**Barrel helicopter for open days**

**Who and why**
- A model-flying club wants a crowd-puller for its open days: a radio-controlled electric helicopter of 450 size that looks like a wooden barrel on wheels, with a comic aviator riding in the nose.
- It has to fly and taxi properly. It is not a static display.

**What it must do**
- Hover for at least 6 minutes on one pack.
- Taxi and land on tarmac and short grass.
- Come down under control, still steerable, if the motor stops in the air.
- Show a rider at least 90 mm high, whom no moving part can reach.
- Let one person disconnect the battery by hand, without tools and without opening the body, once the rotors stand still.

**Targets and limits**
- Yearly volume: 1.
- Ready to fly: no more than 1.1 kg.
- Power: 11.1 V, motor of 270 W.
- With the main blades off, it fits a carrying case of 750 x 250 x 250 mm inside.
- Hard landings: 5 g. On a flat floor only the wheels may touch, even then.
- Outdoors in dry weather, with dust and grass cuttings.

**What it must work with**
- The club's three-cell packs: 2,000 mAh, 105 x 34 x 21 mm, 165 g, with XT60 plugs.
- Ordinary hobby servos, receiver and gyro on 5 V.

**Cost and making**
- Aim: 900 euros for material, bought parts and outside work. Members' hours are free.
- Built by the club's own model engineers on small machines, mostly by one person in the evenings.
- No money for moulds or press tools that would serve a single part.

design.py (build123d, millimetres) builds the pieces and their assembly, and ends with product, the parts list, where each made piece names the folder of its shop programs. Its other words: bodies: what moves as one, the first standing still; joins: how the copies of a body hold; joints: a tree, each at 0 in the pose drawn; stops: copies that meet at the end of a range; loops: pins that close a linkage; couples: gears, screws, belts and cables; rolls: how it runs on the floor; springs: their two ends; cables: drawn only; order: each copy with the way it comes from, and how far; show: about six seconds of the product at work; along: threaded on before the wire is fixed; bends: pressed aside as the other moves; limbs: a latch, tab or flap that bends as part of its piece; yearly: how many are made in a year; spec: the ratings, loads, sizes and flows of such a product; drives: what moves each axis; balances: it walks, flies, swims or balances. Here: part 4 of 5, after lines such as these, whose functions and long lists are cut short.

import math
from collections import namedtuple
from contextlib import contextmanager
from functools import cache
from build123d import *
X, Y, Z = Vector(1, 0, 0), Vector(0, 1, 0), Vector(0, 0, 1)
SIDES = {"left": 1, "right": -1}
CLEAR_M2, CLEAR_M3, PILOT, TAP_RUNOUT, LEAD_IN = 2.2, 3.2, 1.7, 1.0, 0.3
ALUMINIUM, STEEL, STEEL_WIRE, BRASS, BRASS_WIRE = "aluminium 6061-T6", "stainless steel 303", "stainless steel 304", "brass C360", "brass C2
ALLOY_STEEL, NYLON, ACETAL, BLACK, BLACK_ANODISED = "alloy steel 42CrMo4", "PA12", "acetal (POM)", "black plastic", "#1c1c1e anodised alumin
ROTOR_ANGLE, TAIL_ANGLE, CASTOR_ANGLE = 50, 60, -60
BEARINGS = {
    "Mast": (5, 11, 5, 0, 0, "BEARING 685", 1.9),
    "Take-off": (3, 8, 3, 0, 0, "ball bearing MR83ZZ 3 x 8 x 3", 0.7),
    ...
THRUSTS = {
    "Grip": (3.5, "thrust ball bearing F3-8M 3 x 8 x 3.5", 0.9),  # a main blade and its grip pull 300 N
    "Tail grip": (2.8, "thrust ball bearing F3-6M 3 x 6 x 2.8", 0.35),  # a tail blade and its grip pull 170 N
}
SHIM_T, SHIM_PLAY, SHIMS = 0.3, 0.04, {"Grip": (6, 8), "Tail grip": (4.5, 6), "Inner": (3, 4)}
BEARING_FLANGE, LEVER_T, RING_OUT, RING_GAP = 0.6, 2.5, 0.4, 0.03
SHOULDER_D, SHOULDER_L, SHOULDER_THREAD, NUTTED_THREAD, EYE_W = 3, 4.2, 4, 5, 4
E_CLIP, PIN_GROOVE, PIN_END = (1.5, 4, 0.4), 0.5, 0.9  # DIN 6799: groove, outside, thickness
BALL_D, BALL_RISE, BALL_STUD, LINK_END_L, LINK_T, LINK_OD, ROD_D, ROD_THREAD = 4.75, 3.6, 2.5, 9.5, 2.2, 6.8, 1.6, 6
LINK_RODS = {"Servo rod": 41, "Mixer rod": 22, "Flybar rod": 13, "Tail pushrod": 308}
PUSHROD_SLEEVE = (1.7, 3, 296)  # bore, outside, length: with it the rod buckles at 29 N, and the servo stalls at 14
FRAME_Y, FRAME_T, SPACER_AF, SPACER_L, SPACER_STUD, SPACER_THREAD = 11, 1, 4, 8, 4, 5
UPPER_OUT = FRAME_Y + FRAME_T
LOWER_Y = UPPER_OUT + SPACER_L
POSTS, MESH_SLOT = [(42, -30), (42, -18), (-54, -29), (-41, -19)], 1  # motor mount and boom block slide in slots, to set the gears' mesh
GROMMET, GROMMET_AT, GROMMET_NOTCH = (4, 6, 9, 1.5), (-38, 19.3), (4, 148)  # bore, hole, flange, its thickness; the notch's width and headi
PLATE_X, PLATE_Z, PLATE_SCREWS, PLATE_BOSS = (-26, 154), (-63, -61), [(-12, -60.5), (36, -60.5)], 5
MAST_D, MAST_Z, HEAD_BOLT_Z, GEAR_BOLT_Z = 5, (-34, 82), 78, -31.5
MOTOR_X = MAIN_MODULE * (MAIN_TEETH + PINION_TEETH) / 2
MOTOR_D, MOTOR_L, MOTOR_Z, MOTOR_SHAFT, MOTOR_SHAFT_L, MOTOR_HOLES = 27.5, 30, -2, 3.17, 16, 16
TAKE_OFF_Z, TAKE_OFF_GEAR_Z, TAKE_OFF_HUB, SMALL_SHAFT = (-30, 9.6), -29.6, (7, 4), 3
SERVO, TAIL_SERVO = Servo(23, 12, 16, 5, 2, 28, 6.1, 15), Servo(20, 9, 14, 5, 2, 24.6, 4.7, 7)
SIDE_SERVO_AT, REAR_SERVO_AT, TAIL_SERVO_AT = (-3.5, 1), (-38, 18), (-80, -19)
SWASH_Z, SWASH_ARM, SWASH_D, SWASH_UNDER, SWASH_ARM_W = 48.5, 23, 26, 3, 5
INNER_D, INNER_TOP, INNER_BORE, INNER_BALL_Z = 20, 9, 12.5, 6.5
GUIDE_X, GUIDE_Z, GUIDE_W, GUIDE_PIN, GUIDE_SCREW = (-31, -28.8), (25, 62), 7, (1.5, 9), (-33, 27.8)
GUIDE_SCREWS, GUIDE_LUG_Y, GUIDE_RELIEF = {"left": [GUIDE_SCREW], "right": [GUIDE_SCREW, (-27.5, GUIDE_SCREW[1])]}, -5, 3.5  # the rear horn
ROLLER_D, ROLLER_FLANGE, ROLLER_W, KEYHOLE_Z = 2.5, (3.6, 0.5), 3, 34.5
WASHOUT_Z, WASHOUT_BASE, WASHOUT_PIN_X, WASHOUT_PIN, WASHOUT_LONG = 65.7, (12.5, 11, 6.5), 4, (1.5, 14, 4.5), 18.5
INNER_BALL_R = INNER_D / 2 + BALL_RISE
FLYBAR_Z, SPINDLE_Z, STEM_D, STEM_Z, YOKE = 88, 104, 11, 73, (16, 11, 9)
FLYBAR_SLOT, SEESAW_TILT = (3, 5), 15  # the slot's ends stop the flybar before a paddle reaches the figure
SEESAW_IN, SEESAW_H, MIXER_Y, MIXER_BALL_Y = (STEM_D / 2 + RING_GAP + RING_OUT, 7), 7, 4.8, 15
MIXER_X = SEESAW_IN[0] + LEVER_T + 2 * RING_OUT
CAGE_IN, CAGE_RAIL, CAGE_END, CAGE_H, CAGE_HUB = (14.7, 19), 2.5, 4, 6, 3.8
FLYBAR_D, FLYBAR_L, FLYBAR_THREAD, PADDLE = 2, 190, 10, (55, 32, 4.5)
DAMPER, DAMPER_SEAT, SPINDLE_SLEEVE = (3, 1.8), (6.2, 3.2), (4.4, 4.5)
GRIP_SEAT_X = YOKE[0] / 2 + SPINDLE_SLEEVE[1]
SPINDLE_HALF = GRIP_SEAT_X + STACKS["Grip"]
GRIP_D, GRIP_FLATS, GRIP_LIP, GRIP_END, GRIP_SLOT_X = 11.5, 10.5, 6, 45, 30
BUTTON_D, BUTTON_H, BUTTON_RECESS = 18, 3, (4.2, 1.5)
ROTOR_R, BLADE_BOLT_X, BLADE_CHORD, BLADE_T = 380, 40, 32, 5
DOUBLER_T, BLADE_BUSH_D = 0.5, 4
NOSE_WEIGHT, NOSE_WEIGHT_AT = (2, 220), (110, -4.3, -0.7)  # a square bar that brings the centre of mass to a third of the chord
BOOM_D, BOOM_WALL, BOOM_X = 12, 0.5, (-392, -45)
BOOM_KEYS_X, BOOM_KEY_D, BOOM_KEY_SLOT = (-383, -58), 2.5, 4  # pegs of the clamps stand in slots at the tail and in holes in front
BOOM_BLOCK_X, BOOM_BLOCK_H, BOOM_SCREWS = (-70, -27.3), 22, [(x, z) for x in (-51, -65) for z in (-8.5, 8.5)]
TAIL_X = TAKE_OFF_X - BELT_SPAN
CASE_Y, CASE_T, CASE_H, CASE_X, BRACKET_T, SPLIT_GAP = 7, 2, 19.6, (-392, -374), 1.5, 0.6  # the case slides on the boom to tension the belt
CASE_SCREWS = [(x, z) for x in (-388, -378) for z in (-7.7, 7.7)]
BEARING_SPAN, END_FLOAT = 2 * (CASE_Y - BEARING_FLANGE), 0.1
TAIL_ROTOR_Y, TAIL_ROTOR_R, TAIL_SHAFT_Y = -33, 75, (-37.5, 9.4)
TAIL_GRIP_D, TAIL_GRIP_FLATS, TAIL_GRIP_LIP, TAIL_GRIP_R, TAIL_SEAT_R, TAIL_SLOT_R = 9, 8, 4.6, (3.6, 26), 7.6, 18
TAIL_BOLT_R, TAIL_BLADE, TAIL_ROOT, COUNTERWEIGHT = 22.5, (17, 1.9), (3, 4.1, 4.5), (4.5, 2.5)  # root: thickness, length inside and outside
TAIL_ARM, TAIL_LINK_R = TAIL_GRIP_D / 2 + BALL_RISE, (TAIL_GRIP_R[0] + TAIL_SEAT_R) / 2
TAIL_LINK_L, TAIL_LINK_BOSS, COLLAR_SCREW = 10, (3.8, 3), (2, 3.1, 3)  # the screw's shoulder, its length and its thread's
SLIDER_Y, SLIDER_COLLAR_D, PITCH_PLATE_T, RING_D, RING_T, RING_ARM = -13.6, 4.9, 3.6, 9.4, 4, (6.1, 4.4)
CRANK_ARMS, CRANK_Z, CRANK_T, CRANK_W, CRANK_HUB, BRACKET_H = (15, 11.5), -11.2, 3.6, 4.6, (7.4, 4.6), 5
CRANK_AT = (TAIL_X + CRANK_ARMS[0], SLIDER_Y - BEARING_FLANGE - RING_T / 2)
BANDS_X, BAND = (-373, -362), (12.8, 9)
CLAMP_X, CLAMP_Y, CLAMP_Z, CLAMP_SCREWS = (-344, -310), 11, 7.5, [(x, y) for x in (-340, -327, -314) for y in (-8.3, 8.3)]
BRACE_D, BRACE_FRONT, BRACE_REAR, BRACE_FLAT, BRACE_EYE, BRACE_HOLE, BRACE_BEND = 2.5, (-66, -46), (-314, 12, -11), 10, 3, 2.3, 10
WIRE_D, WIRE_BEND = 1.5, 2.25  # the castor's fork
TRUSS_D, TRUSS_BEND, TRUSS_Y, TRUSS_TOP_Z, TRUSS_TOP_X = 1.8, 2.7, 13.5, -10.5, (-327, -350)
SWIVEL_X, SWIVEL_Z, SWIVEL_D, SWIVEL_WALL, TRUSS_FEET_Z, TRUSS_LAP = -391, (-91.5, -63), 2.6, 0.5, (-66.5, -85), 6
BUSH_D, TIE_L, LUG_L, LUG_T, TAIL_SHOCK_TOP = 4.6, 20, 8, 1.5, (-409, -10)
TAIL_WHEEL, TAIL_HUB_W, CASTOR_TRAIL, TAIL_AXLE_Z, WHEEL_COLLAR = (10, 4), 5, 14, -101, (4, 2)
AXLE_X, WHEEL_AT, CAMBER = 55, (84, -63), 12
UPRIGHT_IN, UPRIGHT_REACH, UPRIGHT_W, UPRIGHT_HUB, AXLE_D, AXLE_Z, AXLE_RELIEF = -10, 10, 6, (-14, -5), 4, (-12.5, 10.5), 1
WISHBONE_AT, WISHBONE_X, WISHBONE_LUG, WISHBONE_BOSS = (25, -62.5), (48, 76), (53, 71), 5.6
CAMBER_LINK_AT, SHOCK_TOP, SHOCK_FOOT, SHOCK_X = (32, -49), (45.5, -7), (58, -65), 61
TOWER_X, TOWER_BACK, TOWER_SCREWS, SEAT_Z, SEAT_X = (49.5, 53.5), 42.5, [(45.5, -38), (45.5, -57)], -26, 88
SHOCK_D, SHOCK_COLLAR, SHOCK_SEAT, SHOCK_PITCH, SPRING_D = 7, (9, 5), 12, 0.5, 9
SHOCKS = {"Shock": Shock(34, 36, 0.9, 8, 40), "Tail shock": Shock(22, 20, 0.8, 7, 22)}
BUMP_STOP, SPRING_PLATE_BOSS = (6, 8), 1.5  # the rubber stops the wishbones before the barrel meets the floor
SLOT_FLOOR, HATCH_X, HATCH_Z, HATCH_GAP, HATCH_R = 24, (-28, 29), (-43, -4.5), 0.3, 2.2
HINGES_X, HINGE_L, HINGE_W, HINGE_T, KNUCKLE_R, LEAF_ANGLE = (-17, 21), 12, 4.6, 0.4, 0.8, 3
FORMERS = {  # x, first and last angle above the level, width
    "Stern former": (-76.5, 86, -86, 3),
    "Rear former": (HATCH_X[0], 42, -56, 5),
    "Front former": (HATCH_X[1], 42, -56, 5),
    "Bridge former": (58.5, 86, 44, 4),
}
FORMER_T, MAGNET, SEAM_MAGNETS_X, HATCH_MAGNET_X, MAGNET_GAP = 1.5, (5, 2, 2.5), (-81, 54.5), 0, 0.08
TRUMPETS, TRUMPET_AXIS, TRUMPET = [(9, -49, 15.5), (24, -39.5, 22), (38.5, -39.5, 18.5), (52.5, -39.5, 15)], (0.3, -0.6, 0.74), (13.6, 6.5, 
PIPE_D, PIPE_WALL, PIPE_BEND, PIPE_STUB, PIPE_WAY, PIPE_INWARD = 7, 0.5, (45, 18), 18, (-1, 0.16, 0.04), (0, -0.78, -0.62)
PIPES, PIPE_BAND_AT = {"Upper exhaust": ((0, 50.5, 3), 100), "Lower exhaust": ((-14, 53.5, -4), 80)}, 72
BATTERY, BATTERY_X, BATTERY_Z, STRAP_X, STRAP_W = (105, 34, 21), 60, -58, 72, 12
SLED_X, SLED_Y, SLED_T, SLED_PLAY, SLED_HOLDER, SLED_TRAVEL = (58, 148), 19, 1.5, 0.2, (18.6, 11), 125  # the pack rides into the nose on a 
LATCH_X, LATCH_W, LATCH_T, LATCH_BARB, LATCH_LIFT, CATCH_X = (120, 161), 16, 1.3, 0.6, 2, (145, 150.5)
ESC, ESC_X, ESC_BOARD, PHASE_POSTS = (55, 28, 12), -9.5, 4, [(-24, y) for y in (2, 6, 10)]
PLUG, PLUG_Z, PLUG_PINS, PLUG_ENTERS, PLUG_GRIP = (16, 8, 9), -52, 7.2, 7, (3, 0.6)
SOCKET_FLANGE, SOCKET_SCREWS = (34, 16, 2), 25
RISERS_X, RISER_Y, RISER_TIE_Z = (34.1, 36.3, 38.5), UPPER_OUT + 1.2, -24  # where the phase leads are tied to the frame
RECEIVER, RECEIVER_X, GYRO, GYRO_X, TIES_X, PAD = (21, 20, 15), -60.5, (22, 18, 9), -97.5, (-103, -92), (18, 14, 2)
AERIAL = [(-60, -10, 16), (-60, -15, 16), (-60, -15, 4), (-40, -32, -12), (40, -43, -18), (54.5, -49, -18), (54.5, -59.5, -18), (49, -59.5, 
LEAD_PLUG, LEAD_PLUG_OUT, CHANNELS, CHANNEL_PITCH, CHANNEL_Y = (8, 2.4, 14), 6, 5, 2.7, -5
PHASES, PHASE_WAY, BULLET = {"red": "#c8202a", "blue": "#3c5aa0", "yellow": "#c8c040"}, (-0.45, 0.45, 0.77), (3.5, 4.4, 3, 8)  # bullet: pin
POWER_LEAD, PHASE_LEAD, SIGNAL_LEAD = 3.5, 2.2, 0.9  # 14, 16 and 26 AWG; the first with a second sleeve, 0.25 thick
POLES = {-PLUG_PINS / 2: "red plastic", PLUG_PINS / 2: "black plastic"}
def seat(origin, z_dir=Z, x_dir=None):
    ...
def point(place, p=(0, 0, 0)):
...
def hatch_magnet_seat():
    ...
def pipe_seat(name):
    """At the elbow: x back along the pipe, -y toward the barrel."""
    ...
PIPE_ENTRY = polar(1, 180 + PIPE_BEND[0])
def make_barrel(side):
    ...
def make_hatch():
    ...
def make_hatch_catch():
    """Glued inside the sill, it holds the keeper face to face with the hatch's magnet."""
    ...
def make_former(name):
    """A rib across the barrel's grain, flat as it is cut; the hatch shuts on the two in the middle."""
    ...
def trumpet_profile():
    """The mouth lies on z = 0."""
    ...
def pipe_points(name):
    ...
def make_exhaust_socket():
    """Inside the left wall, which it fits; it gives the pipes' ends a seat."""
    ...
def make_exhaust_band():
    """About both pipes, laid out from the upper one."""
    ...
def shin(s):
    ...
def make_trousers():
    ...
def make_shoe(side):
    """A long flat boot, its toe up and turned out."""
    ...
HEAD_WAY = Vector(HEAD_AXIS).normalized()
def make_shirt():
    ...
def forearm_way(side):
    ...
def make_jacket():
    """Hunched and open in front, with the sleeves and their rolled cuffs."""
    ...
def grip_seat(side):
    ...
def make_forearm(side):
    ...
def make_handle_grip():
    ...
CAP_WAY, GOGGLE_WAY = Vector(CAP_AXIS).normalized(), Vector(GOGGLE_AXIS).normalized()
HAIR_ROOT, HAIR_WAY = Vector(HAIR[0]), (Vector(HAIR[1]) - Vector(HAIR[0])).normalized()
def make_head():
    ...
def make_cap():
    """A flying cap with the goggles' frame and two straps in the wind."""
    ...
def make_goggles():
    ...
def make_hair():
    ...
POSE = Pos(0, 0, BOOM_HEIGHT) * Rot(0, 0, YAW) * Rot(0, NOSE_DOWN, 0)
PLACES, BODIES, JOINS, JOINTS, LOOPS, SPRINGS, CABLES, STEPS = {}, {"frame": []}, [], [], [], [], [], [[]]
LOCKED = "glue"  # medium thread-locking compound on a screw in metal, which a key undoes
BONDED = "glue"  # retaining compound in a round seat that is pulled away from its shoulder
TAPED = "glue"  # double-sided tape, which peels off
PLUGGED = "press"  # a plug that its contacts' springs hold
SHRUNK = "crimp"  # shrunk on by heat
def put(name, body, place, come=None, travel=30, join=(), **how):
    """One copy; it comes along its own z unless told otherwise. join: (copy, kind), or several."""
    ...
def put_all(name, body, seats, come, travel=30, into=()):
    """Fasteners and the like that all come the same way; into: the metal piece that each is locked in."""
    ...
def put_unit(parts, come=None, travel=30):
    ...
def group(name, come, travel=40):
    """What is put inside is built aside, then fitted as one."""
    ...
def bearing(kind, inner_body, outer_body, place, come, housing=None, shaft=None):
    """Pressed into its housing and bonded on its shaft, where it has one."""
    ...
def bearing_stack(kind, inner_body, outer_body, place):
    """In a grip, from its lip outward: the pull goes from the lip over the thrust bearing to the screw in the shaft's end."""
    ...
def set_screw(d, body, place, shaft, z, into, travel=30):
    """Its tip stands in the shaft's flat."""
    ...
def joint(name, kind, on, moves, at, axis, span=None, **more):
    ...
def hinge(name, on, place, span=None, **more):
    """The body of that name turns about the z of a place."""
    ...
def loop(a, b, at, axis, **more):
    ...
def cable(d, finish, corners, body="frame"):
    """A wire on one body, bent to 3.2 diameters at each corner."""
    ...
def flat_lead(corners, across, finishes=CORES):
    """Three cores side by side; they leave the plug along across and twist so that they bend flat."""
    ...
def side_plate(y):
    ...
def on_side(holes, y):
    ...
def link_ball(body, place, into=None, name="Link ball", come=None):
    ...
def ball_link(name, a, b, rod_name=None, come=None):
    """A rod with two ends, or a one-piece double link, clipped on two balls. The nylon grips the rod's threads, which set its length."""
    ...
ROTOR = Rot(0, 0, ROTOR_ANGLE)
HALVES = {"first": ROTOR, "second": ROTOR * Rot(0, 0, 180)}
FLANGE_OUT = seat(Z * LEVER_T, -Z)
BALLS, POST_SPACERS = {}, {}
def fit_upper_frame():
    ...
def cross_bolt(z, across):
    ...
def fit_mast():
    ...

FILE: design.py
def fit_head():
    swash, pivot = ROTOR * Pos(0, 0, SWASH_Z), ROTOR * Pos(0, 0, SWASH_Z + INNER_BALL_Z)
    with group("swashplate", Z, 50):
        outer = put("Swash outer ring", "swash", Pos(0, 0, SWASH_Z))
        inside, outside = bearing("Swash", "swash inner", "swash", Pos(0, 0, SWASH_Z - BEARINGS["Swash"][2] / 2), Z)
        inner = put("Swash inner ring", "swash inner", swash, join=(inside, BONDED))
        with group("swash pivot", Z):
            ball, race = put_unit([("Pivot ball", "collective", pivot), ("Pivot race", "swash inner", pivot)])
            put("Pivot bush", "collective", pivot, -Z, join=(ball, BONDED))
        JOINS.extend([[outside, outer, BONDED], [race, inner, BONDED]])
        fixed = [link_ball("swash", Pos(0, 0, SWASH_Z) * seat(b.at, -b.along), outer, "Guide ball" if a == 180 else "Link ball") for a, b in zip(SWASH_ANGLES, SWASH_BORES)]
        turning = [link_ball("swash inner", swash * seat(b.at, -b.along), inner) for b in INNER_BORES]
    joint("collective", "slide", "rotor", "collective", point(pivot), Z)
    joint("swash inner", "ball", "collective", "swash inner", point(pivot), Z)
    hinge("swash", "swash inner", swash)
    for key, ball in zip(("left", "rear", "right"), fixed):
        ball_link(f"{key} servo link", BALLS[key], ball, *(("Mixer rod", [-X * 11 - Y * 3, Z * 50]) if key == "rear" else ("Servo rod",)))
    roller = Vector(sum(GUIDE_X) / 2, 0, SWASH_Z)
    with group("swash guide", -X, 15):
        put("Swash guide", "frame", Location())
        put("Guide roller", "guide roller", seat(roller, X), [Z * (KEYHOLE_Z - SWASH_Z), X * 15])
    for side, s in SIDES.items():
        put_all("Tapping screw 2.2x6.5", "frame", on_side(GUIDE_SCREWS[side], s * UPPER_OUT), Y * s)
    joint("guide roller", "slide", "swash", "guide roller", roller, X)
    loop("frame", "guide roller", roller, X, type="slot", along=way(POSE, Z))

    base = put("Washout base", "washout", ROTOR * Pos(0, 0, WASHOUT_Z))
    joint("washout", "slide", "rotor", "washout", Z * WASHOUT_Z, Z)
    arms = {}
    for k, (half, h) in enumerate(HALVES.items()):
        arm, link, place = f"{half} washout arm", f"{half} radius link", h * seat((0, WASHOUT_ARM_Y, WASHOUT_Z), Y, X)
        elbow = place * seat(X * INNER_BALL_R, -Z)
        with group(arm, way(h, X)):
            arms[half] = put("Washout arm", arm, place)
            bearing("Lever", "washout", arm, place * FLANGE_OUT, way(place), arms[half])
            put("Radius link", link, h * seat((INNER_BALL_R, 0, SWASH_Z + INNER_BALL_Z), X, Y), way(elbow))
            put("Short shoulder screw", arm, elbow, join=(arms[half], LOCKED))
        put("Screw M2x6", "washout", place * Pos(0, 0, LEVER_T + RING_OUT), join=(base, LOCKED))
        hinge(arm, "washout", place)
        hinge(link, arm, elbow)
        loop(link, "swash inner", turning[2 * k][1], Z, type="ball")
    for half, h in HALVES.items():
        BALLS[f"{half} washout"] = link_ball(f"{half} washout arm", h * seat((-WASHOUT_LONG, WASHOUT_ARM_Y, WASHOUT_Z), -Y), arms[half], come=[way(h, -Y * 3.2), way(h, -X * 20)])

    with group("rotor head", Z):
        head = put("Head block", "rotor", ROTOR)
        flybar = ROTOR * Pos(0, 0, FLYBAR_Z)
        with group("seesaw", -Z):
            seesaw = put("Seesaw", "seesaw", flybar)
            for h in HALVES.values():
                bearing("Lever", "rotor", "seesaw", h * seat((SEESAW_IN[0], 0, FLYBAR_Z), X), [way(h, -X * 4), Z * 15], seesaw)
                bearing("Lever", "flybar", "seesaw", h * seat((0, SEESAW_END, FLYBAR_Z), -Y), way(h, Y), seesaw)
        for half, h in HALVES.items():
            put("Pin 2x6", "rotor", h * seat((MIXER_X - RING_OUT - 6, 0, FLYBAR_Z), X), join=(head, "press"))
            mixer, place = f"{half} mixer", h * seat((MIXER_X, MIXER_Y, FLYBAR_Z), X, Y)
            with group(mixer, way(place)):
                arm = put("Mixing lever", mixer, place)
                bearing("Lever", "seesaw", mixer, place * FLANGE_OUT, way(place), arm)
                BALLS[mixer] = [link_ball(mixer, place * seat(X * (y - MIXER_Y), -Z), arm) for y in both(MIXER_BALL_Y)]
            put("Screw M2x6", "seesaw", place * Pos(0, 0, LEVER_T + RING_OUT), join=(seesaw, LOCKED))
            hinge(mixer, "seesaw", place)
        cage = put("Flybar cage", "flybar", flybar, -Z)
        put("Flybar", "flybar", flybar * seat(-Y * FLYBAR_L / 2, Y), travel=FLYBAR_L)
        for half, h in HALVES.items():
            put("Set screw M2", "flybar", h * Pos(0, CAGE_Y - CAGE_END / 2, FLYBAR_Z + FLYBAR_D / 2 + 2), join=(cage, LOCKED))
            BALLS[f"{half} cage"] = link_ball("flybar", h * seat((-CAGE_X, 0, FLYBAR_Z), -X), cage)
            put("Paddle", "flybar", h * seat((0, FLYBAR_L / 2 - FLYBAR_THREAD, FLYBAR_Z), Y, -X))
            put("Pin 1.5x14", "rotor", h * seat((WASHOUT_PIN_X, 0, STEM_Z + WASHOUT_PIN[2]), -Z), join=(head, "glue"))
        spindle = put("Spindle", "rotor", ROTOR * seat(Z * SPINDLE_Z, X), travel=2 * SPINDLE_HALF)
        for half, h in HALVES.items():
            grip, axis = f"{half} blade", h * seat(Z * SPINDLE_Z, X, Y)
            for k in (1.5, 0.5):
                put("Damper ring", "rotor", axis * Pos(0, 0, YOKE[0] / 2 - k * (DAMPER[1] - 0.05)))
            put("Spindle sleeve", "rotor", axis * Pos(0, 0, YOKE[0] / 2))
            with group(f"{half} grip", way(axis)):
                body = put("Blade grip", grip, axis)
                arm = put("Pitch arm", grip, axis * Pos(0, 0, MIXER_X), -way(axis), join=(body, "glue"))
                BALLS[grip] = link_ball(grip, axis * seat((MIXER_BALL_Y, 0, MIXER_X), -Z), arm)
                bearing_stack("Grip", "rotor", grip, axis * Pos(0, 0, GRIP_SEAT_X))
            put("Washer M2", "rotor", axis * Pos(0, 0, SPINDLE_HALF))
            put("Screw M2x5", "rotor", axis * Pos(0, 0, SPINDLE_HALF + 0.3), join=(spindle, LOCKED))
            hinge(grip, "rotor", axis * Pos(0, 0, GRIP_SEAT_X))
            ball_link(f"{half} pitch link", BALLS[f"{half} mixer"][1], BALLS[grip])
        put("Head button", "rotor", Pos(0, 0, YOKE_Z[1]))
        put("Screw M2x4", "rotor", Pos(0, 0, YOKE_Z[1] + BUTTON_RECESS[1]), join=(head, LOCKED))
    cross_bolt(HEAD_BOLT_Z, STEM_D)
    hinge("seesaw", "rotor", flybar * ALONG_X, [-SEESAW_TILT, SEESAW_TILT], holds_by="load")
    hinge("flybar", "seesaw", flybar * seat((0, 0, 0), Y))
    for half, k in zip(HALVES, (3, 1)):
        ball_link(f"{half} mixer link", turning[k], BALLS[f"{half} mixer"][0], "Mixer rod")
        ball_link(f"{half} flybar link", BALLS[f"{half} washout"], BALLS[f"{half} cage"], "Flybar rod")


def fit_tail():
    for x in BANDS_X[::-1]:
        put("Boom band", "frame", seat(X * x, X), -X, 60, ("Boom-1", SHRUNK))
    for s, place in ((1, Location()), (-1, Rot(180, 0, 0))):
        put("Tail block", "frame", place, Y * s, join=("Boom-1", "clamp"))
    tail = seat(X * TAIL_X, -Y, X) * Rot(0, 0, TAIL_ANGLE)

    def plate(side):
        s = SIDES[side]
        with group(f"{side} tail plate", Y * s):
            housing = put("Tail plate", "frame", side_plate(s * CASE_Y + (s > 0) * CASE_T))
            bearing("Tail", "tail rotor", "frame", seat((TAIL_X, s * BEARING_SPAN / 2, 0), Y * s), Y * -s, housing)

    plate("left")
    low, high = TAIL_SHOCK_ENDS
    shock("Tail shock", "tail shock", "tail truss", low, "frame", high, Y, -Y)
    put("Shoulder screw", "frame", seat(high + Y * SHOULDER_L / 2, -Y))
    put("Lock nut M2", "frame", seat(high + Y * (SHOULDER_L / 2 + CASE_T), Y))
    with group("tail shaft", -Y):
        shaft = put("Tail shaft", "tail rotor", tail * Rot(0, 0, 180))
        put("Pulley", "tail rotor", tail * Rot(180, 0, 0), join=(shaft, "press"))
    plate("right")
    put("Crank bracket", "frame", Location(), -Y)
    put_all("Screw M2x22", "frame", on_side(CASE_SCREWS, -CASE_Y - CASE_T - BRACKET_T), -Y)
    put_all("Lock nut M2", "frame", on_side(CASE_SCREWS, CASE_Y + CASE_T), Y)
    hinge("tail rotor", "frame", tail)
    slider, still = tail * Pos(0, 0, -SLIDER_Y), seat((TAIL_X, SLIDER_Y, 0), -Y, -Z)
    blades = {half: tail * Rot(0, 0, angle) * seat(-Z * TAIL_ROTOR_Y, X, -Y) for half, angle in zip(HALVES, (0, 180))}
    with group("pitch slider", -Y):
        sleeve = put("Slider sleeve", "tail slider", slider)
        pitch_plate = put("Pitch plate", "tail slider", slider * Pos(0, 0, PITCH_PLATE_Z), join=(sleeve, "glue"))
        with group("slider ring", Y):
            housing = put("Slider ring", "slider ring", still * Pos(0, 0, BEARING_FLANGE))
            for z, s in ((0, 1), (RING_SPAN, -1)):
                bearing("Slider", "tail slider", "slider ring", still * seat(Z * z, Z * s), Y * s, housing, sleeve)
            _, ring_ball, _ = link_ball("slider ring", still * seat((RING_ARM[0], 0, RING_SPAN / 2), X), housing)
    joint("tail slider", "slide", "tail rotor", "tail slider", point(slider), -Y)
    hinge("slider ring", "tail slider", still)
    hub = tail * seat(-Z * TAIL_ROTOR_Y, X, Z)
    with group("tail hub", -Y):
        boss = put("Tail hub", "tail rotor", hub)
        for half, axis in blades.items():
            grip = f"{half} tail blade"
            with group(f"{half} tail grip", way(axis)):
                link_ball(grip, axis * seat((TAIL_GRIP_D / 2, 0, TAIL_LINK_R), X), put("Tail grip", grip, axis))
                bearing_stack("Tail grip", "tail rotor", grip, axis * Pos(0, 0, TAIL_SEAT_R))
            put("Screw M2x5", "tail rotor", axis * Pos(0, 0, TAIL_HUB_END), join=(boss, LOCKED))
            put("Tail blade", grip, axis * Pos(0, 0, TAIL_BOLT_R))
            faces = [axis * seat((0, s * TAIL_GRIP_FLATS / 2, TAIL_BOLT_R), Y * s) for s in (-1, 1)]
            for face, fastener in zip(faces, ("Screw M2x16", "Lock nut M2")):
                put("Tail counterweight", grip, face)  # with the bolt, it cancels most of the blade's turn toward flat pitch
                put(fastener, grip, face * Pos(0, 0, COUNTERWEIGHT[1]))
            hinge(grip, "tail rotor", axis * Pos(0, 0, TAIL_SEAT_R))
    set_screw(3, "tail rotor", hub, SMALL_SHAFT, 0, boss)
    for half, axis in blades.items():
        link, eye, pivot = f"{half} tail link", axis * seat((TAIL_ARM, 0, TAIL_LINK_R), X, Y), axis * Pos(TAIL_ARM, TAIL_LINK_L, LINK_FACE)
        put("Tail pitch link", link, eye, travel=8)
        put("Collar screw", "tail slider", pivot, join=(pitch_plate, LOCKED))
        hinge(link, "tail slider", pivot * Pos(0, 0, COLLAR_SCREW[1] / 2))
        loop(link, f"{half} tail blade", point(eye), way(eye), type="ball")
    crank = Pos(*CRANK_AT, CRANK_Z)
    with group("bell crank", -Z):
        housing = put("Bell crank", "bell crank", crank)
        for z, s in ((-BEARING_FLANGE, 1), (CRANK_HUB[1] + BEARING_FLANGE, -1)):
            bearing("Lever", "frame", "bell crank", crank * seat(Z * z, Z * s), Z * -s, housing)
        ball = link_ball("bell crank", crank * seat(Y * CRANK_ARMS[1], -Z), name="Tapping link ball")
    put("Screw M2x14", "frame", crank * seat(-Z * (BEARING_FLANGE + RING_OUT), -Z))
    put("Lock nut M2", "frame", Pos(*CRANK_AT, CRANK_FACE + BRACKET_H))
    hinge("bell crank", "frame", crank)
    loop("bell crank", "slider ring", ring_ball, X, type="slot", along=way(POSE, Z))
    put("Clamp saddle", "frame", Location(), -Z, join=("Boom-1", "clamp"))
    put("Clamp cap", "frame", Location(), join=("Boom-1", "clamp"))
    put_all("Tapping screw 2.2x13", "frame", [(x, y, CLAMP_Z) for x, y in CLAMP_SCREWS], Z)
    ball_link("tail pushrod", BALLS["tail"], ball, "Tail pushrod", -Z)


def shock(kind, name, body_on, body_eye, rod_on, rod_eye, axis, come):
    s, along = SHOCKS[kind], (rod_eye - body_eye).normalized()
    place, rod_name = seat(body_eye, along, axis.cross(along)), f"{name} rod"
    with group(name, come):
        parts = [(f"{kind} body", name, place), (f"{kind} rod", rod_name, place)]
        if kind == "Shock":
            parts.append(("Shock bump stop", rod_name, place * Pos(0, 0, SHOCK_SEAT + s.fitted - SPRING_PLATE_BOSS - BUMP_STOP[1])))
        put_unit(parts)
        spring = put(f"{kind} spring", name, place * Pos(0, 0, SHOCK_SEAT), -along, 60)
        put("Shock collar", name, place * Pos(0, 0, SHOCK_SEAT - SHOCK_COLLAR[1]), -along)
    joint(name, "hinge", body_on, name, body_eye, axis)
    joint(rod_name, "slide", name, rod_name, body_eye + along * s.body, along)
    loop(rod_name, rod_on, rod_eye, axis)
    SPRINGS.append({"copy": spring, "from": [name, point(POSE * place, Z * SHOCK_SEAT)], "to": [rod_name, point(POSE * place, Z * (SHOCK_SEAT + s.fitted))]})


def fit_tail_wheel():
    (px, pz), (low, _) = TRUSS_PIVOT, TAIL_SHOCK_ENDS
    lug_y = TAIL_SHOCK_Y - SHOULDER_L / 2
    castor = Pos(SWIVEL_X, 0, 0) * Rot(0, 0, CASTOR_ANGLE)
    axle = castor * seat((-CASTOR_TRAIL, 0, TAIL_AXLE_Z), Y)
    with group("tail truss", -Z):
        tube = put("Swivel tube", "tail truss", Pos(SWIVEL_X, 0, SWIVEL_Z[0]))
        wires = [put(f"Truss wire {side}", "tail truss", Location(), Y * s, join=(tube, "solder")) for side, s in SIDES.items()]
        for leg, s in zip(wires, SIDES.values()):
            put("Truss bush", "tail truss", seat((px, s * (CLAMP_Y + 0.1), pz), Y * s), join=(leg, "solder"))
        with group("truss tie", CROTCH_WAY):
            tie = put("Truss tie", "tail truss", seat(TIE_AT - Y * TIE_L / 2, Y), join=[(leg, "solder") for leg in wires])
            put("Shock lug", "tail truss", seat(TIE_AT + Y * lug_y, -Y, LEG_NORMAL), join=(tie, "solder"))
        with group("castor", -Z, 45):
            fork = put("Castor fork", "castor", castor)
            put("Wire collar", "castor", castor * Pos(0, 0, SWIVEL_Z[0] - 0.1 - WHEEL_COLLAR[1]), travel=45, join=(fork, "glue"))
            put("Wire collar", "castor", axle * Pos(0, 0, -TAIL_HUB_W / 2 - 0.1 - WHEEL_COLLAR[1]), join=(fork, "glue"))
            with group("tail wheel", way(axle)):
                put("Tail wheel hub", "tail wheel", axle)
                put("Tail tyre", "tail wheel", axle)
            put("Wire collar", "castor", axle * Pos(0, 0, TAIL_HUB_W / 2 + 0.1), join=(fork, "glue"))
        put("Wire collar", "castor", castor * Pos(0, 0, SWIVEL_Z[1] + 0.1), travel=5, join=(fork, "glue"))
    for s in (1, -1):
        put("Tapping shoulder screw", "frame", seat((px, s * CLAMP_Y, pz), Y * s))
    put("Shoulder screw", "tail truss", seat(low - Y * SHOULDER_L / 2, Y))
    put("Lock nut M2", "tail truss", seat(low - Y * (SHOULDER_L / 2 + LUG_T), -Y), travel=5)
    hinge("tail truss", "frame", seat((px, 0, pz), Y), [-2.8, 14.5])
    hinge("castor", "tail truss", castor * Pos(0, 0, SWIVEL_Z[0]), holds_by="load")
    hinge("tail wheel", "castor", axle)


def fit_lower_frame():
    def side_frame(s):
        put("Lower frame", "frame", side_plate(s * LOWER_Y + (s > 0) * FRAME_T), Y * s)
        put_all("Tapping screw 2.2x6.5", "frame", on_side(PLATE_SCREWS + TOWER_SCREWS[:1], s * (LOWER_Y + FRAME_T)), Y * s)
        put_all("Tapping screw 2.2x9.5", "frame", on_side(TOWER_SCREWS[1:], s * (LOWER_Y + FRAME_T)), Y * s)

    with group("lower frame", Y, 110):
        plate = put("Bottom plate", "frame", Location())
        with group("shock tower", Z):
            put("Shock tower", "frame", Location())
            put("Battery socket", "frame", seat((TOWER_BACK, 0, PLUG_Z), -X, Y))
            put_all("Tapping screw 2.2x9.5", "frame", [(TOWER_BACK - SOCKET_FLANGE[2], y, PLUG_Z) for y in both(SOCKET_SCREWS / 2)], -X)
        put("Speed controller", "frame", Pos(ESC_X, 0, PLATE_Z[1]), join=(plate, TAPED))
        side_frame(1)
    side_frame(-1)
    for s in (1, -1):
        put_all("Screw M2x5", "frame", on_side(POSTS, s * (LOWER_Y + FRAME_T)), Y * s, into=POST_SPACERS[s])
        rear, front = Vector(BRACE_REAR[0], s * BRACE_REAR[1], BRACE_REAR[2]), Vector(BRACE_FRONT[0], s * (LOWER_Y + FRAME_T), BRACE_FRONT[1])
        put("Boom brace", "frame", seat(rear + Y * s * BRACE_T / 2, Y * s, front - rear))
        put("Tapping screw 2.2x6.5", "frame", seat(rear + Y * s * BRACE_T, Y * s))
        put("Screw M2x5", "frame", seat(front + Y * s * BRACE_T, Y * s))
        put("Lock nut M2", "frame", seat(front - Y * s * FRAME_T, Y * -s), travel=10)


def fit_radio():
    ends = []
    for name, x, z, under, sockets in (("Receiver", RECEIVER_X, BOOM_BLOCK_H / 2, "Boom block-1", RECEIVER_SOCKETS), ("Gyro", GYRO_X, BOOM_D / 2, "Boom-1", [GYRO_SOCKET])):
        pad, place = put("Foam pad", "frame", Pos(x, 0, z), join=(under, TAPED)), Pos(x, 0, z + PAD[2])
        with group(name, Z):
            unit = put(name, "frame", place)
            for socket in sockets:
                put("Lead plug", "frame", place * socket, join=(unit, PLUGGED))
                ends.append(point(place * socket, Z * LEAD_PLUG_OUT))
        JOINS.append([unit, pad, TAPED])
    for x in TIES_X:
        put("Cable tie", "frame", Pos(x, 0, 0), in_place="tied", join=[(unit, "tie"), ("Boom-1", "tie")])
    right, left, throttle, rear, rudder, tail = ends
    servo_top, floor = SIDE_SERVO_AT[1] + SERVO.width / 2, PLATE_Z[1]
    flat_lead([right, right + X * 8, (-30, -8, 14), (-16, -8, 14), (-16, -8, servo_top)], Y)
    flat_lead([left, left + X * 8, (-30, -8, 16.8), (-15.2, -8, 16.8), (-15.2, 6, 15), (-15.2, 6, servo_top)], Y)
    flat_lead([throttle, throttle + X * 6, (GROMMET_AT[0], -18, 18.5), (-35, -16, -33), (-33, -10, -44), (-33, -10, floor + ESC_BOARD)], Y)
    flat_lead([rear, rear + X * 6, (-38, CHANNEL_Y, 32.5), (-38, 24, 32.5), (-38, 24, REAR_SERVO_AT[1] + SERVO.width / 2)], Y)
    flat_lead([rudder, rudder + X * 3.4, (-40.6, CHANNEL_Y, 33), (-56, -2, 28.8), (-70, 0, 28.8), (-80, 2, 31), (-88.5, 2, 25), (-88.5, 2, BOOM_D / 2 + PAD[2] + GYRO[2])], Y, [BLACK] * 3)
    flat_lead([tail, tail + Y * 5, (-95, 21, TAIL_SERVO_AT[1]), (TAIL_SERVO_AT[0] - TAIL_SERVO.axis, 21, TAIL_SERVO_AT[1])], X)
    cable(SIGNAL_LEAD, "white plastic", AERIAL)


def fit_power():
    floor, front, back = PLATE_Z[1], ESC_X + ESC[0] / 2, TOWER_BACK - PLUG[2]
    for y, finish in POLES.items():
        cable(POWER_LEAD, finish, [(back, y, PLUG_Z), (back - 4.5, y, PLUG_Z), (front + 4.5, y, floor + ESC_BOARD * 3 / 4), (front, y, floor + ESC_BOARD * 3 / 4)])
    for (colour, finish), terminal, (x, y), riser in zip(PHASES.items(), MOTOR_TERMINALS, PHASE_POSTS, RISERS_X):
        place, post = Pos(MOTOR_X, 0, MOTOR_Z) * terminal, Vector(ESC_X + x, y, floor + ESC_BOARD + 2)
        put(f"Motor plug {colour}", "frame", place, travel=8, join=("Motor can-1", PLUGGED))
        crest = point(place, Z * (BULLET[3] + 7))
        cable(PHASE_LEAD, f"{finish} rubber", [point(place, Z * BULLET[3]), crest, (crest.X - 1, 17.5, crest.Z - 2), (riser, 16, -3), (riser, RISER_Y, -18), (riser, RISER_Y, -41), (10, y, -47.5), post + Z * 7.5, post])
    put("Lead tie", "frame", Pos(0, 0, RISER_TIE_Z), in_place="tied", join=("Upper frame left-1", "tie"))


def magnet(body, place, on):
    return put("Magnet", body, place, travel=8, join=(on, "glue"))


def fit_barrel():
    """Each half hangs on two screws below and meets the other with magnets above; with its wheel off, it draws out over the suspension."""
    halves, seam = {}, []
    for side, s in SIDES.items():
        with group(f"{side} barrel", [Y * s * 15, Y * s * 85 - Z * 25]):
            halves[side] = put(f"Barrel {side}", "frame", Location())
            for name, (x, *_) in FORMERS.items():
                put(name, "frame", seat(X * (x - s * FORMER_T / 2), X * s, Y * s), Y * -s, 50, (halves[side], "glue"))
            seam.append([magnet("frame", magnet_seat(s, (x, s * (MAGNET[1] / 2 + 0.1), -27), Z), halves[side]) for x in SEAM_MAGNETS_X])
            if side == "left":
                socket = put("Exhaust socket", "frame", Location(), -Y - Z, join=(halves[side], "glue"))
            else:
                bracket = put("Hatch catch", "frame", Location(), Y, join=(halves[side], "glue"))
                keeper = magnet("frame", hatch_magnet_seat() * seat(Z * (2 * MAGNET[2] + MAGNET_GAP), -Z), bracket)
        for at, normal in barrel_screw_seats(s):
            put("Tapping screw 2.2x9.5", "frame", seat(at, normal))
    JOINS.extend([*pair, "magnet"] for pair in zip(*seam))
    for at in TRUMPETS:
        put("Trumpet", "frame", seat(at, TRUMPET_AXIS), join=(halves["right"], "glue"))
    pipes = [put(name, "frame", pipe_seat(name), -way(pipe_seat(name), PIPE_ENTRY), join=[(halves["left"], "glue"), (socket, "glue")]) for name in list(PIPES)[::-1]]
    put("Exhaust band", "frame", pipe_seat("Upper exhaust") * Pos(PIPE_BAND_AT, 0, 0), Vector(PIPE_WAY), 40, [(pipe, "glue") for pipe in pipes])
    with group("hatch", -Y):
        hatch = put("Hatch", "hatch", Location())
        catch = magnet("hatch", hatch_magnet_seat(), hatch)
    (rear, normal), (front, other) = (on_barrel(-1, (x, 0, HATCH_Z[1] - HATCH_GAP / 2), -Y) for x in HINGES_X)
    along, out = (front - rear).normalized(), (normal + other).normalized()
    for at in (rear, front):
        place = seat(at + out * (KNUCKLE_R + 0.08), along, out.cross(along))
        leaves = put_unit([("Hinge fixed leaf", "frame", place * Rot(0, 0, -LEAF_ANGLE)), ("Hinge moving leaf", "hatch", place * Rot(0, 0, LEAF_ANGLE))], out)
        JOINS.extend([leaf, wood, "glue"] for leaf, wood in zip(leaves, (halves["right"], hatch)))
    hinge("hatch", "frame", place * Rot(180, 0, 0), [0, 70], holds_by=[catch, keeper])


def hinge_pin(name, body, start, span):
    place = seat(start, X)
    put(name, body, place, travel=span + 4)
    for z in (-0.15 - E_CLIP[2], span + 0.15):
        put("E-clip", body, place * seat(Z * z, Z, Y * math.copysign(1, -start.Y)), Y * math.copysign(1, start.Y), 6)


def fit_suspension(side):
    s, wheel = SIDES[side], wheel_seat(SIDES[side])
    arm, upright, link = f"{side} wishbone", f"{side} upright", f"{side} camber link"
    at = lambda x, yz: Vector(x, s * yz[0], yz[1])
    inner, outer = at(TOWER_X[1], CAMBER_LINK_AT), at(TOWER_X[1], UPPER_PIN)
    put("Camber link", link, seat(inner + X * 0.1, X, outer - inner), Y * s, 40)
    put("Tapping shoulder screw", "frame", seat(inner, X))
    shock("Shock", f"{side} shock", "frame", at(SHOCK_X, SHOCK_TOP), arm, at(SHOCK_X, SHOCK_FOOT), X, [X * 1.25, Y * s * 40])
    put("Tapping shoulder screw", "frame", seat(at(SHOCK_FACE, SHOCK_TOP), X))
    with group(arm, at(0, LOWER_PIN) - at(0, WISHBONE_AT), 50):
        put(f"Upright {side}", upright, wheel)
        axle = put("Stub axle", upright, wheel)
        put("Screw M2x6", upright, wheel * seat(Z * UPRIGHT_HUB[0], -Z), join=(axle, LOCKED))
        put(f"Wishbone {side}", arm, Location(), -Y * s - Z)
        hinge_pin("Upright pin", upright, at(OUTER_FORK[0], LOWER_PIN), OUTER_FORK[1] - OUTER_FORK[0])
    hinge_pin("Wishbone pin", "frame", at(WISHBONE_X[0], WISHBONE_AT), WISHBONE_X[1] - WISHBONE_X[0])
    put("Tapping shoulder screw", upright, seat(outer, X))
    put("Tapping shoulder screw", arm, seat(at(SHOCK_FACE, SHOCK_FOOT), X))
    hinge(arm, "frame", seat(at(AXLE_X, WISHBONE_AT), X * s), [-3.4, 13])
    hinge(upright, arm, seat(at(AXLE_X, LOWER_PIN), X))
    hinge(link, "frame", seat(inner, X))
    loop(link, upright, outer, X)


def fit_wheel(side):
    wheel, upright = wheel_seat(SIDES[side]), f"{side} upright"
    with group(f"{side} wheel", way(wheel)):
        rim = put("Rim", f"{side} wheel", wheel)
        put("Tyre", f"{side} wheel", wheel, join=(rim, "glue"))
        for end in (1, -1):
            bearing("Wheel", upright, f"{side} wheel", wheel * seat(Z * end * BEARINGS_END, Z * -end), way(wheel, Z * end), rim)
    put("Axle washer", upright, wheel * Pos(0, 0, AXLE_THREAD_Z - AXLE_RELIEF))
    put("Lock nut M3", upright, wheel * Pos(0, 0, AXLE_THREAD_Z))
    hinge(f"{side} wheel", upright, wheel)


def fit_rider():
    rider = Pos(SEAT_X, 0, SEAT_Z)
    glued = lambda name, to, come: put(name, "frame", rider, come, join=(to, "glue"))
    with group("figure", [Z * 7, X * 70 + Z * 10]):
        trousers = glued("Figure trousers", "Shock tower-1", Z)
        for side, s in SIDES.items():
            glued(f"Figure shoe {side}", trousers, shin(s))
        jacket = glued("Figure jacket", glued("Figure shirt", trousers, Z), Z)
        for side in SIDES:
            forearm = glued(f"Figure forearm {side}", jacket, forearm_way(side))
            put("Handle grip", "frame", rider * grip_seat(side) * Pos(0, 0, -4), join=(forearm, "glue"))
        cap = glued("Figure cap", glued("Figure head", jacket, HEAD_WAY), CAP_WAY)
        glued("Figure goggles", cap, GOGGLE_WAY)
        glued("Figure hair", cap, HAIR_WAY)


def fit_battery():
    """Pack, plug and sled are one; pushed in at the nose they plug in and latch, and drawn out they cut the power."""
    with group("battery", X, SLED_TRAVEL):
        sled = put("Battery sled", "battery", Location())
        put("Battery plug", "battery", seat((TOWER_BACK, 0, PLUG_Z), X, Y), Z, join=(sled, "glue"))
        pack = put("Battery", "battery", Pos(BATTERY_X, 0, BATTERY_Z), join=(sled, TAPED))
        put("Battery strap", "battery", Pos(STRAP_X, 0, 0), in_place="tied", join=[(pack, "tie"), (sled, "tie")])
    for y, finish in POLES.items():
        cable(POWER_LEAD, finish, [(BATTERY_X, y, PLUG_Z), (TOWER_BACK + PLUG[2], y, PLUG_Z)], "battery")
    joint("battery", "slide", "frame", "battery", Vector(STRAP_X, 0, BATTERY_Z), X, [0, SLED_TRAVEL], comes_out=True, after={"battery latch": LATCH_LIFT}, holds_by=[sled, "Bottom plate-1"])

def fit_blades():
    """The two blades are balanced as a pair, by the length of the nose weight, before it is bonded in."""
    for half, h in HALVES.items():
        blade, bolt = f"{half} blade", h * Pos(BLADE_BOLT_X, 0, SPINDLE_Z)
        with group(f"{half} main blade", way(h, X)):
            wood = put("Main blade", blade, bolt)
            put("Nose weight", blade, bolt * seat(NOSE_WEIGHT_AT, X), -Z, join=(wood, "glue"))
            doublers = [put("Root doubler", blade, bolt * Pos(0, 0, z), Z * s, join=(wood, "glue")) for z, s in ((ROOT_T / 2, 1), (-BLADE_T / 2, -1))]
            put("Blade bush", blade, bolt * Pos(0, 0, -BLADE_T / 2), join=[(piece, "glue") for piece in (wood, *doublers)])
        put("Screw M3x16", blade, bolt * Pos(0, 0, GRIP_FLATS / 2))
        put("Lock nut M3", blade, bolt * seat(-Z * GRIP_FLATS / 2, -Z))


# ---- The pieces

PIECES = {}


def copies(name, shape, **entry):
    PIECES[name] = entry
    return [place * shape for place in PLACES[name]]


def made(name, shape, material, finish, bores=(), tapped=(), **more):
    planned = threads(bores) + list(tapped)
    return copies(name, shape, folder=name.lower().replace(" ", "_").replace("-", "_"), material=material, finish=finish, **({"threads": planned} if planned else {}), **more)


def bought(name, shape, sold_as, finish=None, material=None, grams=None, **more):
    return copies(name, shape, bought=sold_as, **{key: value for key, value in dict(finish=finish, material=material, grams=grams).items() if value}, **more)


def cap_screws(d, length):
    return bought(f"Screw M{d}x{length}", make_cap_screw(d, length), f"ISO4762 M{d}x{length}", "blackened steel")


def tapping_screws(d, length):
    return bought(f"Tapping screw {d}x{length}", make_tapping_screw(d, length), f"TAPPING {d}x{length}", "blackened steel")


def dowels(d, length):
    return bought(f"Pin {d}x{length}", make_ring(0, d, length, d / 10), f"ISO2338 {d}x{length}")


def rings(kind, which):
    *_, sold_as, grams = BEARINGS[kind]
    return bought(f"{kind} bearing {which}", make_bearing(kind, which == "outer"), sold_as, "steel", "bearing steel 100Cr6", round(grams * (0.7 if which == "outer" else 0.3), 2))


def thrust_rings(kind, which):
    _, sold_as, grams = THRUSTS[kind]
    return bought(f"{kind} thrust bearing {which}", make_thrust_bearing(kind, which == "outer"), sold_as, "steel", "bearing steel 100Cr6", round(grams * (0.65 if which == "outer" else 0.35), 2))


def shims(name, inside, outside):
    shape = make_ring(inside + SHIM_PLAY, outside - SHIM_PLAY, SHIM_T)
    return bought(name, shape, f"shim washer {inside} x {outside} x {SHIM_T}", "steel", "spring steel", round(shape.volume * 0.0079, 2))


def bullet_plug(name):
    colour = name.split()[-1]
    return bought(name, make_bullet_plug(), f"bullet plug 3.5, 40 A, {colour} sleeve", f"{PHASES[colour]} plastic", "brass C360", 0.6)


def link_rods(name):
    length = LINK_RODS[name]
    return made(name, make_link_rod(name), STEEL_WIRE, "stainless steel", tapped=[male(ROD_D, 0, ROD_THREAD), male(ROD_D, length - ROD_THREAD, length)])


def make_link_rod(name):
    return make_ring(0, ROD_D, LINK_RODS[name])


def make_shock_spring(name):
    return make_ring(SPRING_D - 2 * SHOCKS[name].wire, SPRING_D, SHOCKS[name].fitted)


def make_pipe(name):
    return make_wire(pipe_points(name), PIPE_D, PIPE_BEND[1], PIPE_WALL)


SERVO_NAME, TAIL_SERVO_NAME = "hobby servo micro 9 g, 5 V, 0.18 N m", "hobby tail servo 6 g, digital, 5 V, 0.1 N m"
MOTOR_NAME, PIVOT_NAME, HINGE_NAME = "brushless motor 28 x 30, 3550 rpm/V, 11.1 V 270 W, shaft 3.17", "spherical plain bearing GE6C 6 x 14 x 6", "miniature brass butt hinge 12 x 9"
SHOCK_NAME, TAIL_SHOCK_NAME = "model-car oil damper with rubber bump stop, 60 between eyes", "model-car oil damper, 45 between eyes"
ONE_WAY_NAME = "one-way roller clutch HF0612-R 6 x 10 x 12, 1.76 N m, knurled for plastic hubs"
COLLAR_THREAD = (SHOCK_D, SHOCK_SEAT - SHOCK_COLLAR[1] - 2, SHOCK_SEAT + 3, SHOCK_PITCH)
TURNED = {  # profile, holes drilled afterwards
    "Mast": (MAST_PROFILE, MAST_BORES),
    "Clutch sleeve": (SLEEVE_PROFILE, SLEEVE_BORES),
    "Mast collar": (COLLAR_PROFILE, COLLAR_BORES),
    "Pivot bush": (PIVOT_BUSH_PROFILE, []),
    "Swash inner ring": (INNER_PROFILE, INNER_BORES),
    "Guide roller": (ROLLER_PROFILE, []),
    "Spindle": (SPINDLE_PROFILE, SPINDLE_BORES),
    "Spindle sleeve": (ring(SMALL_SHAFT + 0.05, SPINDLE_SLEEVE[0], 0, SPINDLE_SLEEVE[1]), []),
    "Head button": (BUTTON_PROFILE, []),
    "Slider sleeve": (SLIDER_PROFILE, []),
    "Tail hub": (TAIL_HUB_PROFILE, TAIL_HUB_ENDS + TAIL_HUB_BORES),
    "Tail counterweight": (ring(2.1, COUNTERWEIGHT[0], 0, COUNTERWEIGHT[1], 0.2), []),
    "Blade bush": (ring(3.05, BLADE_BUSH_D, 0, BLADE_T, 0.1), []),
    "Truss bush": (ring(SHOULDER_D + 0.1, BUSH_D, 0, EYE_W), []),
    "Wire collar": (ring(WIRE_D + 0.05, WHEEL_COLLAR[0], 0, WHEEL_COLLAR[1], 0.2), []),
    "Tail wheel hub": (WHEEL_HUB_PROFILE, []),
    "Stub axle": (AXLE_PROFILE, AXLE_BORES),
    "Axle washer": (ring(3.1, 5.2, 0, AXLE_RELIEF), []),
    "Wishbone pin": (pin_profile(WISHBONE_X[1] - WISHBONE_X[0]), []),
    "Upright pin": (pin_profile(OUTER_FORK[1] - OUTER_FORK[0]), []),
    "Shock collar": (ring(SHOCK_D, SHOCK_COLLAR[0], 0, SHOCK_COLLAR[1], LEAD_IN), []),
    "Trumpet": (trumpet_profile(), []),
}


def make_turned_piece(name):
    return make_turned(*TURNED[name])


def lathe(name, material, finish, **more):
    return made(name, make_turned_piece(name), material, finish, TURNED[name][1], **more)


def make_seesaw():
    return make_frame(SEESAW_OUTLINE, SEESAW_WINDOW, SEESAW_H, SEESAW_BORES)


def make_flybar_cage():
    return make_frame(CAGE_OUTLINE, CAGE_WINDOW, CAGE_H, CAGE_BORES)


def make_boom():
    """From its tail end along z."""
    rear, front = (x - BOOM_X[0] for x in BOOM_KEYS_X)
    with BuildPart() as part:
        turned(ring(BOOM_D - 2 * BOOM_WALL, BOOM_D, 0, BOOM_X[1] - BOOM_X[0]))
        with BuildSketch(FRONT_VIEW):
            with Locations((0, rear)):
                SlotCenterToCenter(BOOM_KEY_SLOT, BOOM_KEY_D, rotation=90)
            with Locations((0, front)):
                Circle(BOOM_KEY_D / 2)
        extrude(amount=BOOM_D, both=True, mode=Mode.SUBTRACT)
    return part.part


def make_swivel_tube():
    return make_ring(SWIVEL_D - 2 * SWIVEL_WALL, SWIVEL_D, SWIVEL_Z[1] - SWIVEL_Z[0])


def make_foam_pad():
    return make_plate(Rectangle(*PAD[:2]).face(), PAD[2], [], [])


if __name__ == "__main__":
    for fit in (fit_upper_frame, fit_mast, fit_head, fit_tail, fit_tail_wheel, fit_lower_frame, fit_radio, fit_power):
        fit()
    for side in SIDES:
        fit_suspension(side)
    fit_barrel()
    for side in SIDES:
        fit_wheel(side)
    fit_rider()
    fit_blades()
    fit_battery()
    assembly = Compound(children=[
        *made("Upper frame left", make_upper_frame("left"), ALUMINIUM, BLACK_ANODISED),  # Upper frame left
        *made("Upper frame right", make_upper_frame("right"), ALUMINIUM, BLACK_ANODISED),  # Upper frame right
        *made("Lower frame", make_lower_frame(), ALUMINIUM, BLACK_ANODISED),  # Lower frame
        *made("Bearing block", make_bearing_block(), ALUMINIUM, BLACK_ANODISED, BLOCK_BORES),  # Bearing block
        *made("Motor mount", make_motor_mount(), ALUMINIUM, "aluminium", MOUNT_BORES),  # Motor mount
        *made("Bottom plate", make_bottom_plate(), NYLON, BLACK),  # Bottom plate
        *made("Battery sled", make_battery_sled(), NYLON, BLACK),  # Battery sled
        *made("Boom block", make_boom_block(), NYLON, BLACK),  # Boom block
        *made("Swash guide", make_swash_guide(), NYLON, BLACK),  # Swash guide
        *lathe("Guide roller", BRASS, "brass"),  # Guide roller
        *lathe("Mast", STEEL, "stainless steel"),  # Mast
        *lathe("Clutch sleeve", "steel C45", "steel"),  # Clutch sleeve
        *lathe("Mast collar", ALUMINIUM, "aluminium"),  # Mast collar
        *made("Main gear", make_gear("Main gear"), ACETAL, "white plastic"),  # Main gear
        *made("Tail drive gear", make_gear("Tail drive gear"), ACETAL, BLACK),  # Tail drive gear
        *made("Take-off gear", make_gear("Take-off gear"), BRASS, "brass", GEARS["Take-off gear"].bores),  # Take-off gear
        *made("Pinion", make_gear("Pinion"), BRASS, "brass", GEARS["Pinion"].bores),  # Pinion
        *made("Take-off shaft", make_shaft("Take-off shaft"), STEEL, "stainless steel"),  # Take-off shaft
        *made("Swash outer ring", make_swash_outer(), ALUMINIUM, "aluminium", SWASH_BORES),  # Swash outer ring
        *lathe("Swash inner ring", ALUMINIUM, "aluminium"),  # Swash inner ring
        *lathe("Pivot bush", BRASS, "brass"),  # Pivot bush
        *made("Washout base", make_washout_base(), ALUMINIUM, "anodised aluminium", WASHOUT_BORES),  # Washout base
        *made("Washout arm", make_lever("Washout arm"), ALUMINIUM, "aluminium", LEVERS["Washout arm"][1]),  # Washout arm
        *made("Head block", make_head_block(), ALUMINIUM, "aluminium", HEAD_BORES),  # Head block
        *lathe("Head button", ALUMINIUM, "aluminium"),  # Head button
        *made("Seesaw", make_seesaw(), ALUMINIUM, "aluminium", SEESAW_BORES),  # Seesaw
        *made("Mixing lever", make_lever("Mixing lever"), ALUMINIUM, "aluminium", LEVERS["Mixing lever"][1]),  # Mixing lever
        *made("Flybar cage", make_flybar_cage(), ALUMINIUM, "aluminium", CAGE_BORES),  # Flybar cage
        *bought("Flybar", make_ring(0, FLYBAR_D, FLYBAR_L), "flybar rod 2 x 190, rolled M2 ends that form their thread in nylon", "stainless steel", "spring steel", 4.7, threads=[male(2, z, z + FLYBAR_THREAD, -0.4) for z in (0, FLYBAR_L - FLYBAR_THREAD)]),  # Flybar
        *made("Paddle", make_paddle(), NYLON, "#d8c860 plastic"),  # Paddle
        *lathe("Spindle", ALLOY_STEEL, "steel"),  # Spindle
        *lathe("Spindle sleeve", BRASS, "brass"),  # Spindle sleeve
        *made("Blade grip", make_grip(), ALUMINIUM, "aluminium"),  # Blade grip
        *made("Pitch arm", make_lever("Pitch arm"), ALUMINIUM, "aluminium", LEVERS["Pitch arm"][1]),  # Pitch arm
        *made("Main blade", make_main_blade(), "spruce", "#d9826e paint"),  # Main blade
        *made("Root doubler", make_root_doubler(), ALUMINIUM, "aluminium"),  # Root doubler
        *lathe("Blade bush", BRASS, "brass"),  # Blade bush
        *made("Nose weight", make_nose_weight(), BRASS, "brass"),  # Nose weight
        *link_rods("Servo rod"),  # Servo rod
        *link_rods("Mixer rod"),  # Mixer rod
        *link_rods("Flybar rod"),  # Flybar rod
        *link_rods("Tail pushrod"),  # Tail pushrod
        *made("Pushrod sleeve", make_ring(*PUSHROD_SLEEVE), ALUMINIUM, BLACK_ANODISED),  # Pushrod sleeve
        *made("Boom", make_boom(), ALUMINIUM, "#7d1424 anodised aluminium"),  # Boom
        *made("Boom brace", make_brace(), "aluminium 5052-H32", "#e0dcc8 paint"),  # Boom brace
        *made("Clamp cap", make_clamp_cap(), NYLON, BLACK),  # Clamp cap
        *made("Clamp saddle", make_clamp_saddle(), NYLON, BLACK),  # Clamp saddle
        *made("Tail block", make_tail_block(), NYLON, BLACK),  # Tail block
        *made("Tail plate", make_tail_plate(), ALUMINIUM, "#5a1420 anodised aluminium"),  # Tail plate
        *made("Tail shaft", make_shaft("Tail shaft"), STEEL, "stainless steel"),  # Tail shaft
        *made("Crank bracket", make_crank_bracket(), NYLON, BLACK),  # Crank bracket
        *made("Bell crank", make_bell_crank(), NYLON, BLACK),  # Bell crank
        *lathe("Slider sleeve", BRASS, "brass"),  # Slider sleeve
        *made("Slider ring", make_slider_ring(), ALUMINIUM, "aluminium", RING_BORES),  # Slider ring
        *made("Pitch plate", make_pitch_plate(), ALUMINIUM, "aluminium", PITCH_PLATE_BORES),  # Pitch plate
        *lathe("Tail hub", STEEL, "stainless steel"),  # Tail hub
        *made("Tail grip", make_tail_grip(), ALUMINIUM, BLACK_ANODISED, TAIL_GRIP_BORES),  # Tail grip
        *lathe("Tail counterweight", BRASS, "brass"),  # Tail counterweight
        *made("Tail blade", make_tail_blade(), NYLON, "#d8c8c0 plastic"),  # Tail blade
        *made("Truss wire left", make_wire(truss_points(1), TRUSS_D, TRUSS_BEND), BRASS_WIRE, "brass"),  # Truss wire left
        *made("Truss wire right", make_wire(truss_points(-1), TRUSS_D, TRUSS_BEND), BRASS_WIRE, "brass"),  # Truss wire right
        *made("Truss tie", make_ring(0, TRUSS_D, TIE_L), BRASS_WIRE, "brass"),  # Truss tie
        *lathe("Truss bush", BRASS, "brass"),  # Truss bush
        *made("Shock lug", make_shock_lug(), BRASS_WIRE, "brass"),  # Shock lug
        *made("Swivel tube", make_swivel_tube(), BRASS_WIRE, "brass"),  # Swivel tube
        *made("Castor fork", make_wire(CASTOR_POINTS), STEEL_WIRE, "stainless steel"),  # Castor fork
        *lathe("Wire collar", ALUMINIUM, "aluminium"),  # Wire collar
        *lathe("Tail wheel hub", ALUMINIUM, "aluminium"),  # Tail wheel hub
        *made("Shock tower", make_shock_tower(), NYLON, BLACK),  # Shock tower
        *made("Wishbone left", make_wishbone("left"), NYLON, BLACK),  # Wishbone left
        *made("Wishbone right", make_wishbone("right"), NYLON, BLACK),  # Wishbone right
        *made("Upright left", make_upright("left"), NYLON, BLACK),  # Upright left
        *made("Upright right", make_upright("right"), NYLON, BLACK),  # Upright right
        *made("Camber link", make_camber_link(), NYLON, BLACK),  # Camber link
        *lathe("Stub axle", STEEL, "stainless steel", tapped=[male(3, AXLE_THREAD_Z, AXLE_Z[1])]),  # Stub axle
        *lathe("Axle washer", STEEL, "stainless steel"),  # Axle washer
        *lathe("Wishbone pin", STEEL, "stainless steel"),  # Wishbone pin
        *lathe("Upright pin", STEEL, "stainless steel"),  # Upright pin
        *made("Rim", make_rim(), NYLON, "chrome paint"),  # Rim
        *made("Shock spring", make_shock_spring("Shock"), "spring steel", "blackened steel"),  # Shock spring
        *made("Tail shock spring", make_shock_spring("Tail shock"), "spring steel", "blackened steel"),  # Tail shock spring
        *lathe("Shock collar", ALUMINIUM, "#3c6e28 anodised aluminium", tapped=[male(SHOCK_D, 0, SHOCK_COLLAR[1], SHOCK_PITCH) | {"male": False}]),  # Shock collar
        *made("Barrel left", make_barrel("left"), "spruce", "spruce"),  # Barrel left
        *made("Barrel right", make_barrel("right"), "spruce", "spruce"),  # Barrel right
        *made("Hatch", make_hatch(), "spruce", "spruce"),  # Hatch
        *made("Hatch catch", make_hatch_catch(), NYLON, BLACK),  # Hatch catch
        *made("Stern former", make_former("Stern former"), "plywood", "plywood"),  # Stern former
        *made("Rear former", make_former("Rear former"), "plywood", "plywood"),  # Rear former
        *made("Front former", make_former("Front former"), "plywood", "plywood"),  # Front former
        *made("Bridge former", make_former("Bridge former"), "plywood", "plywood"),  # Bridge former
        *lathe("Trumpet", ALUMINIUM, "aluminium"),  # Trumpet
        *made("Upper exhaust", make_pipe("Upper exhaust"), "aluminium 6061-T4", "polished aluminium"),  # Upper exhaust
        *made("Lower exhaust", make_pipe("Lower exhaust"), "aluminium 6061-T4", "polished aluminium"),  # Lower exhaust
        *made("Exhaust socket", make_exhaust_socket(), NYLON, BLACK),  # Exhaust socket
        *made("Exhaust band", make_exhaust_band(), NYLON, "chrome paint"),  # Exhaust band
        *made("Foam pad", make_foam_pad(), "foam", "black foam"),  # Foam pad
        *made("Figure trousers", make_trousers(), NYLON, "#44606c paint"),  # Figure trousers
        *made("Figure shoe left", make_shoe("left"), NYLON, "#2a1c18 paint"),  # Figure shoe left
        *made("Figure shoe right", make_shoe("right"), NYLON, "#2a1c18 paint"),  # Figure shoe right
        *made("Figure shirt", make_shirt(), NYLON, "#c8b81e paint"),  # Figure shirt
        *made("Figure jacket", make_jacket(), NYLON, "#526c78 paint"),  # Figure jacket
        *made("Figure forearm left", make_forearm("left"), NYLON, "#dca878 paint"),  # Figure forearm left
        *made("Figure forearm right", make_forearm("right"), NYLON, "#dca878 paint"),  # Figure forearm right
        *made("Figure head", make_head(), NYLON, "#dca878 paint"),  # Figure head
        *made("Figure cap", make_cap(), NYLON, "#4a2620 paint"),  # Figure cap
        *made("Figure goggles", make_goggles(), NYLON, "white paint"),  # Figure goggles
        *made("Figure hair", make_hair(), NYLON, "#d8401e paint"),  # Figure hair
        *made("Handle grip", make_handle_grip(), NYLON, BLACK),  # Handle grip
        *bought("Motor can", make_motor_can(), MOTOR_NAME, BLACK_ANODISED, "aluminium, copper and silicon steel", 44, threads=threads(MOTOR_BORES)),  # Motor can
        *bought("Motor rotor", make_motor_rotor(), MOTOR_NAME, "steel", "steel and magnets", 16),  # Motor rotor
        *bought("Servo case", make_servo_case(SERVO), SERVO_NAME, BLACK, "PA6-GF30", 8.4),  # Servo case
        *bought("Servo horn", make_servo_horn(SERVO), SERVO_NAME, BLACK, ACETAL, 0.6),  # Servo horn
        *bought("Tail servo case", make_servo_case(TAIL_SERVO), TAIL_SERVO_NAME, BLACK, "PA6-GF30", 5.6),  # Tail servo case
        *bought("Tail servo horn", make_servo_horn(TAIL_SERVO), TAIL_SERVO_NAME, BLACK, ACETAL, 0.4),  # Tail servo horn
        *bought("Battery", make_battery(), "lithium polymer flight pack 3S 11.1 V 2000 mAh 25C", "#1646a8 plastic", "lithium polymer cells in shrink film", 165),  # Battery
        *bought("Battery strap", make_battery_strap(), "hook-and-loop strap 12 wide", "black fabric", "fabric", 1.5, flexible=True),  # Battery strap
        *bought("Battery plug", make_battery_plug(), "XT60 battery plug, keyed, 60 A", "yellow plastic", "PA6", 3),  # Battery plug
        *bought("Battery socket", make_battery_socket(), "XT60E battery socket with flange, keyed, 60 A", "yellow plastic", "PA6", 4.5),  # Battery socket
        *bought("Grommet", make_grommet(), "rubber grommet for a 6 mm hole, 6 x 4, 1 mm panel", "black rubber", "rubber", 0.23, flexible=True),  # Grommet
        *bought("Lead tie", make_lead_tie(), "cable tie 2.5 wide", BLACK, "PA6", 0.1, flexible=True),  # Lead tie
        *bought("Magnet", make_block(MAGNET), "neodymium block magnet 5 x 2.5 x 2, 4 N", "nickel", "neodymium", 0.19),  # Magnet
        *bought("Lead plug", make_lead_plug(), "servo lead plug, 3 poles, keyed, 3 A", BLACK, "PA6", 0.3),  # Lead plug
        *bullet_plug("Motor plug red"),  # Motor plug red
        *bullet_plug("Motor plug blue"),  # Motor plug blue
        *bullet_plug("Motor plug yellow"),  # Motor plug yellow
        *bought("Speed controller", make_speed_controller(), "brushless speed controller 40 A, 11.1 V, 5 V 3 A output, governor, soft start, low-voltage and heat cut-off", "aluminium", "FR4 and aluminium", 33),  # Speed controller
        *bought("Receiver", make_case(RECEIVER, 0.6, RECEIVER_SOCKETS), "radio receiver, 5 channels, 5 V, fail-safe", BLACK, "ABS", 8),  # Receiver
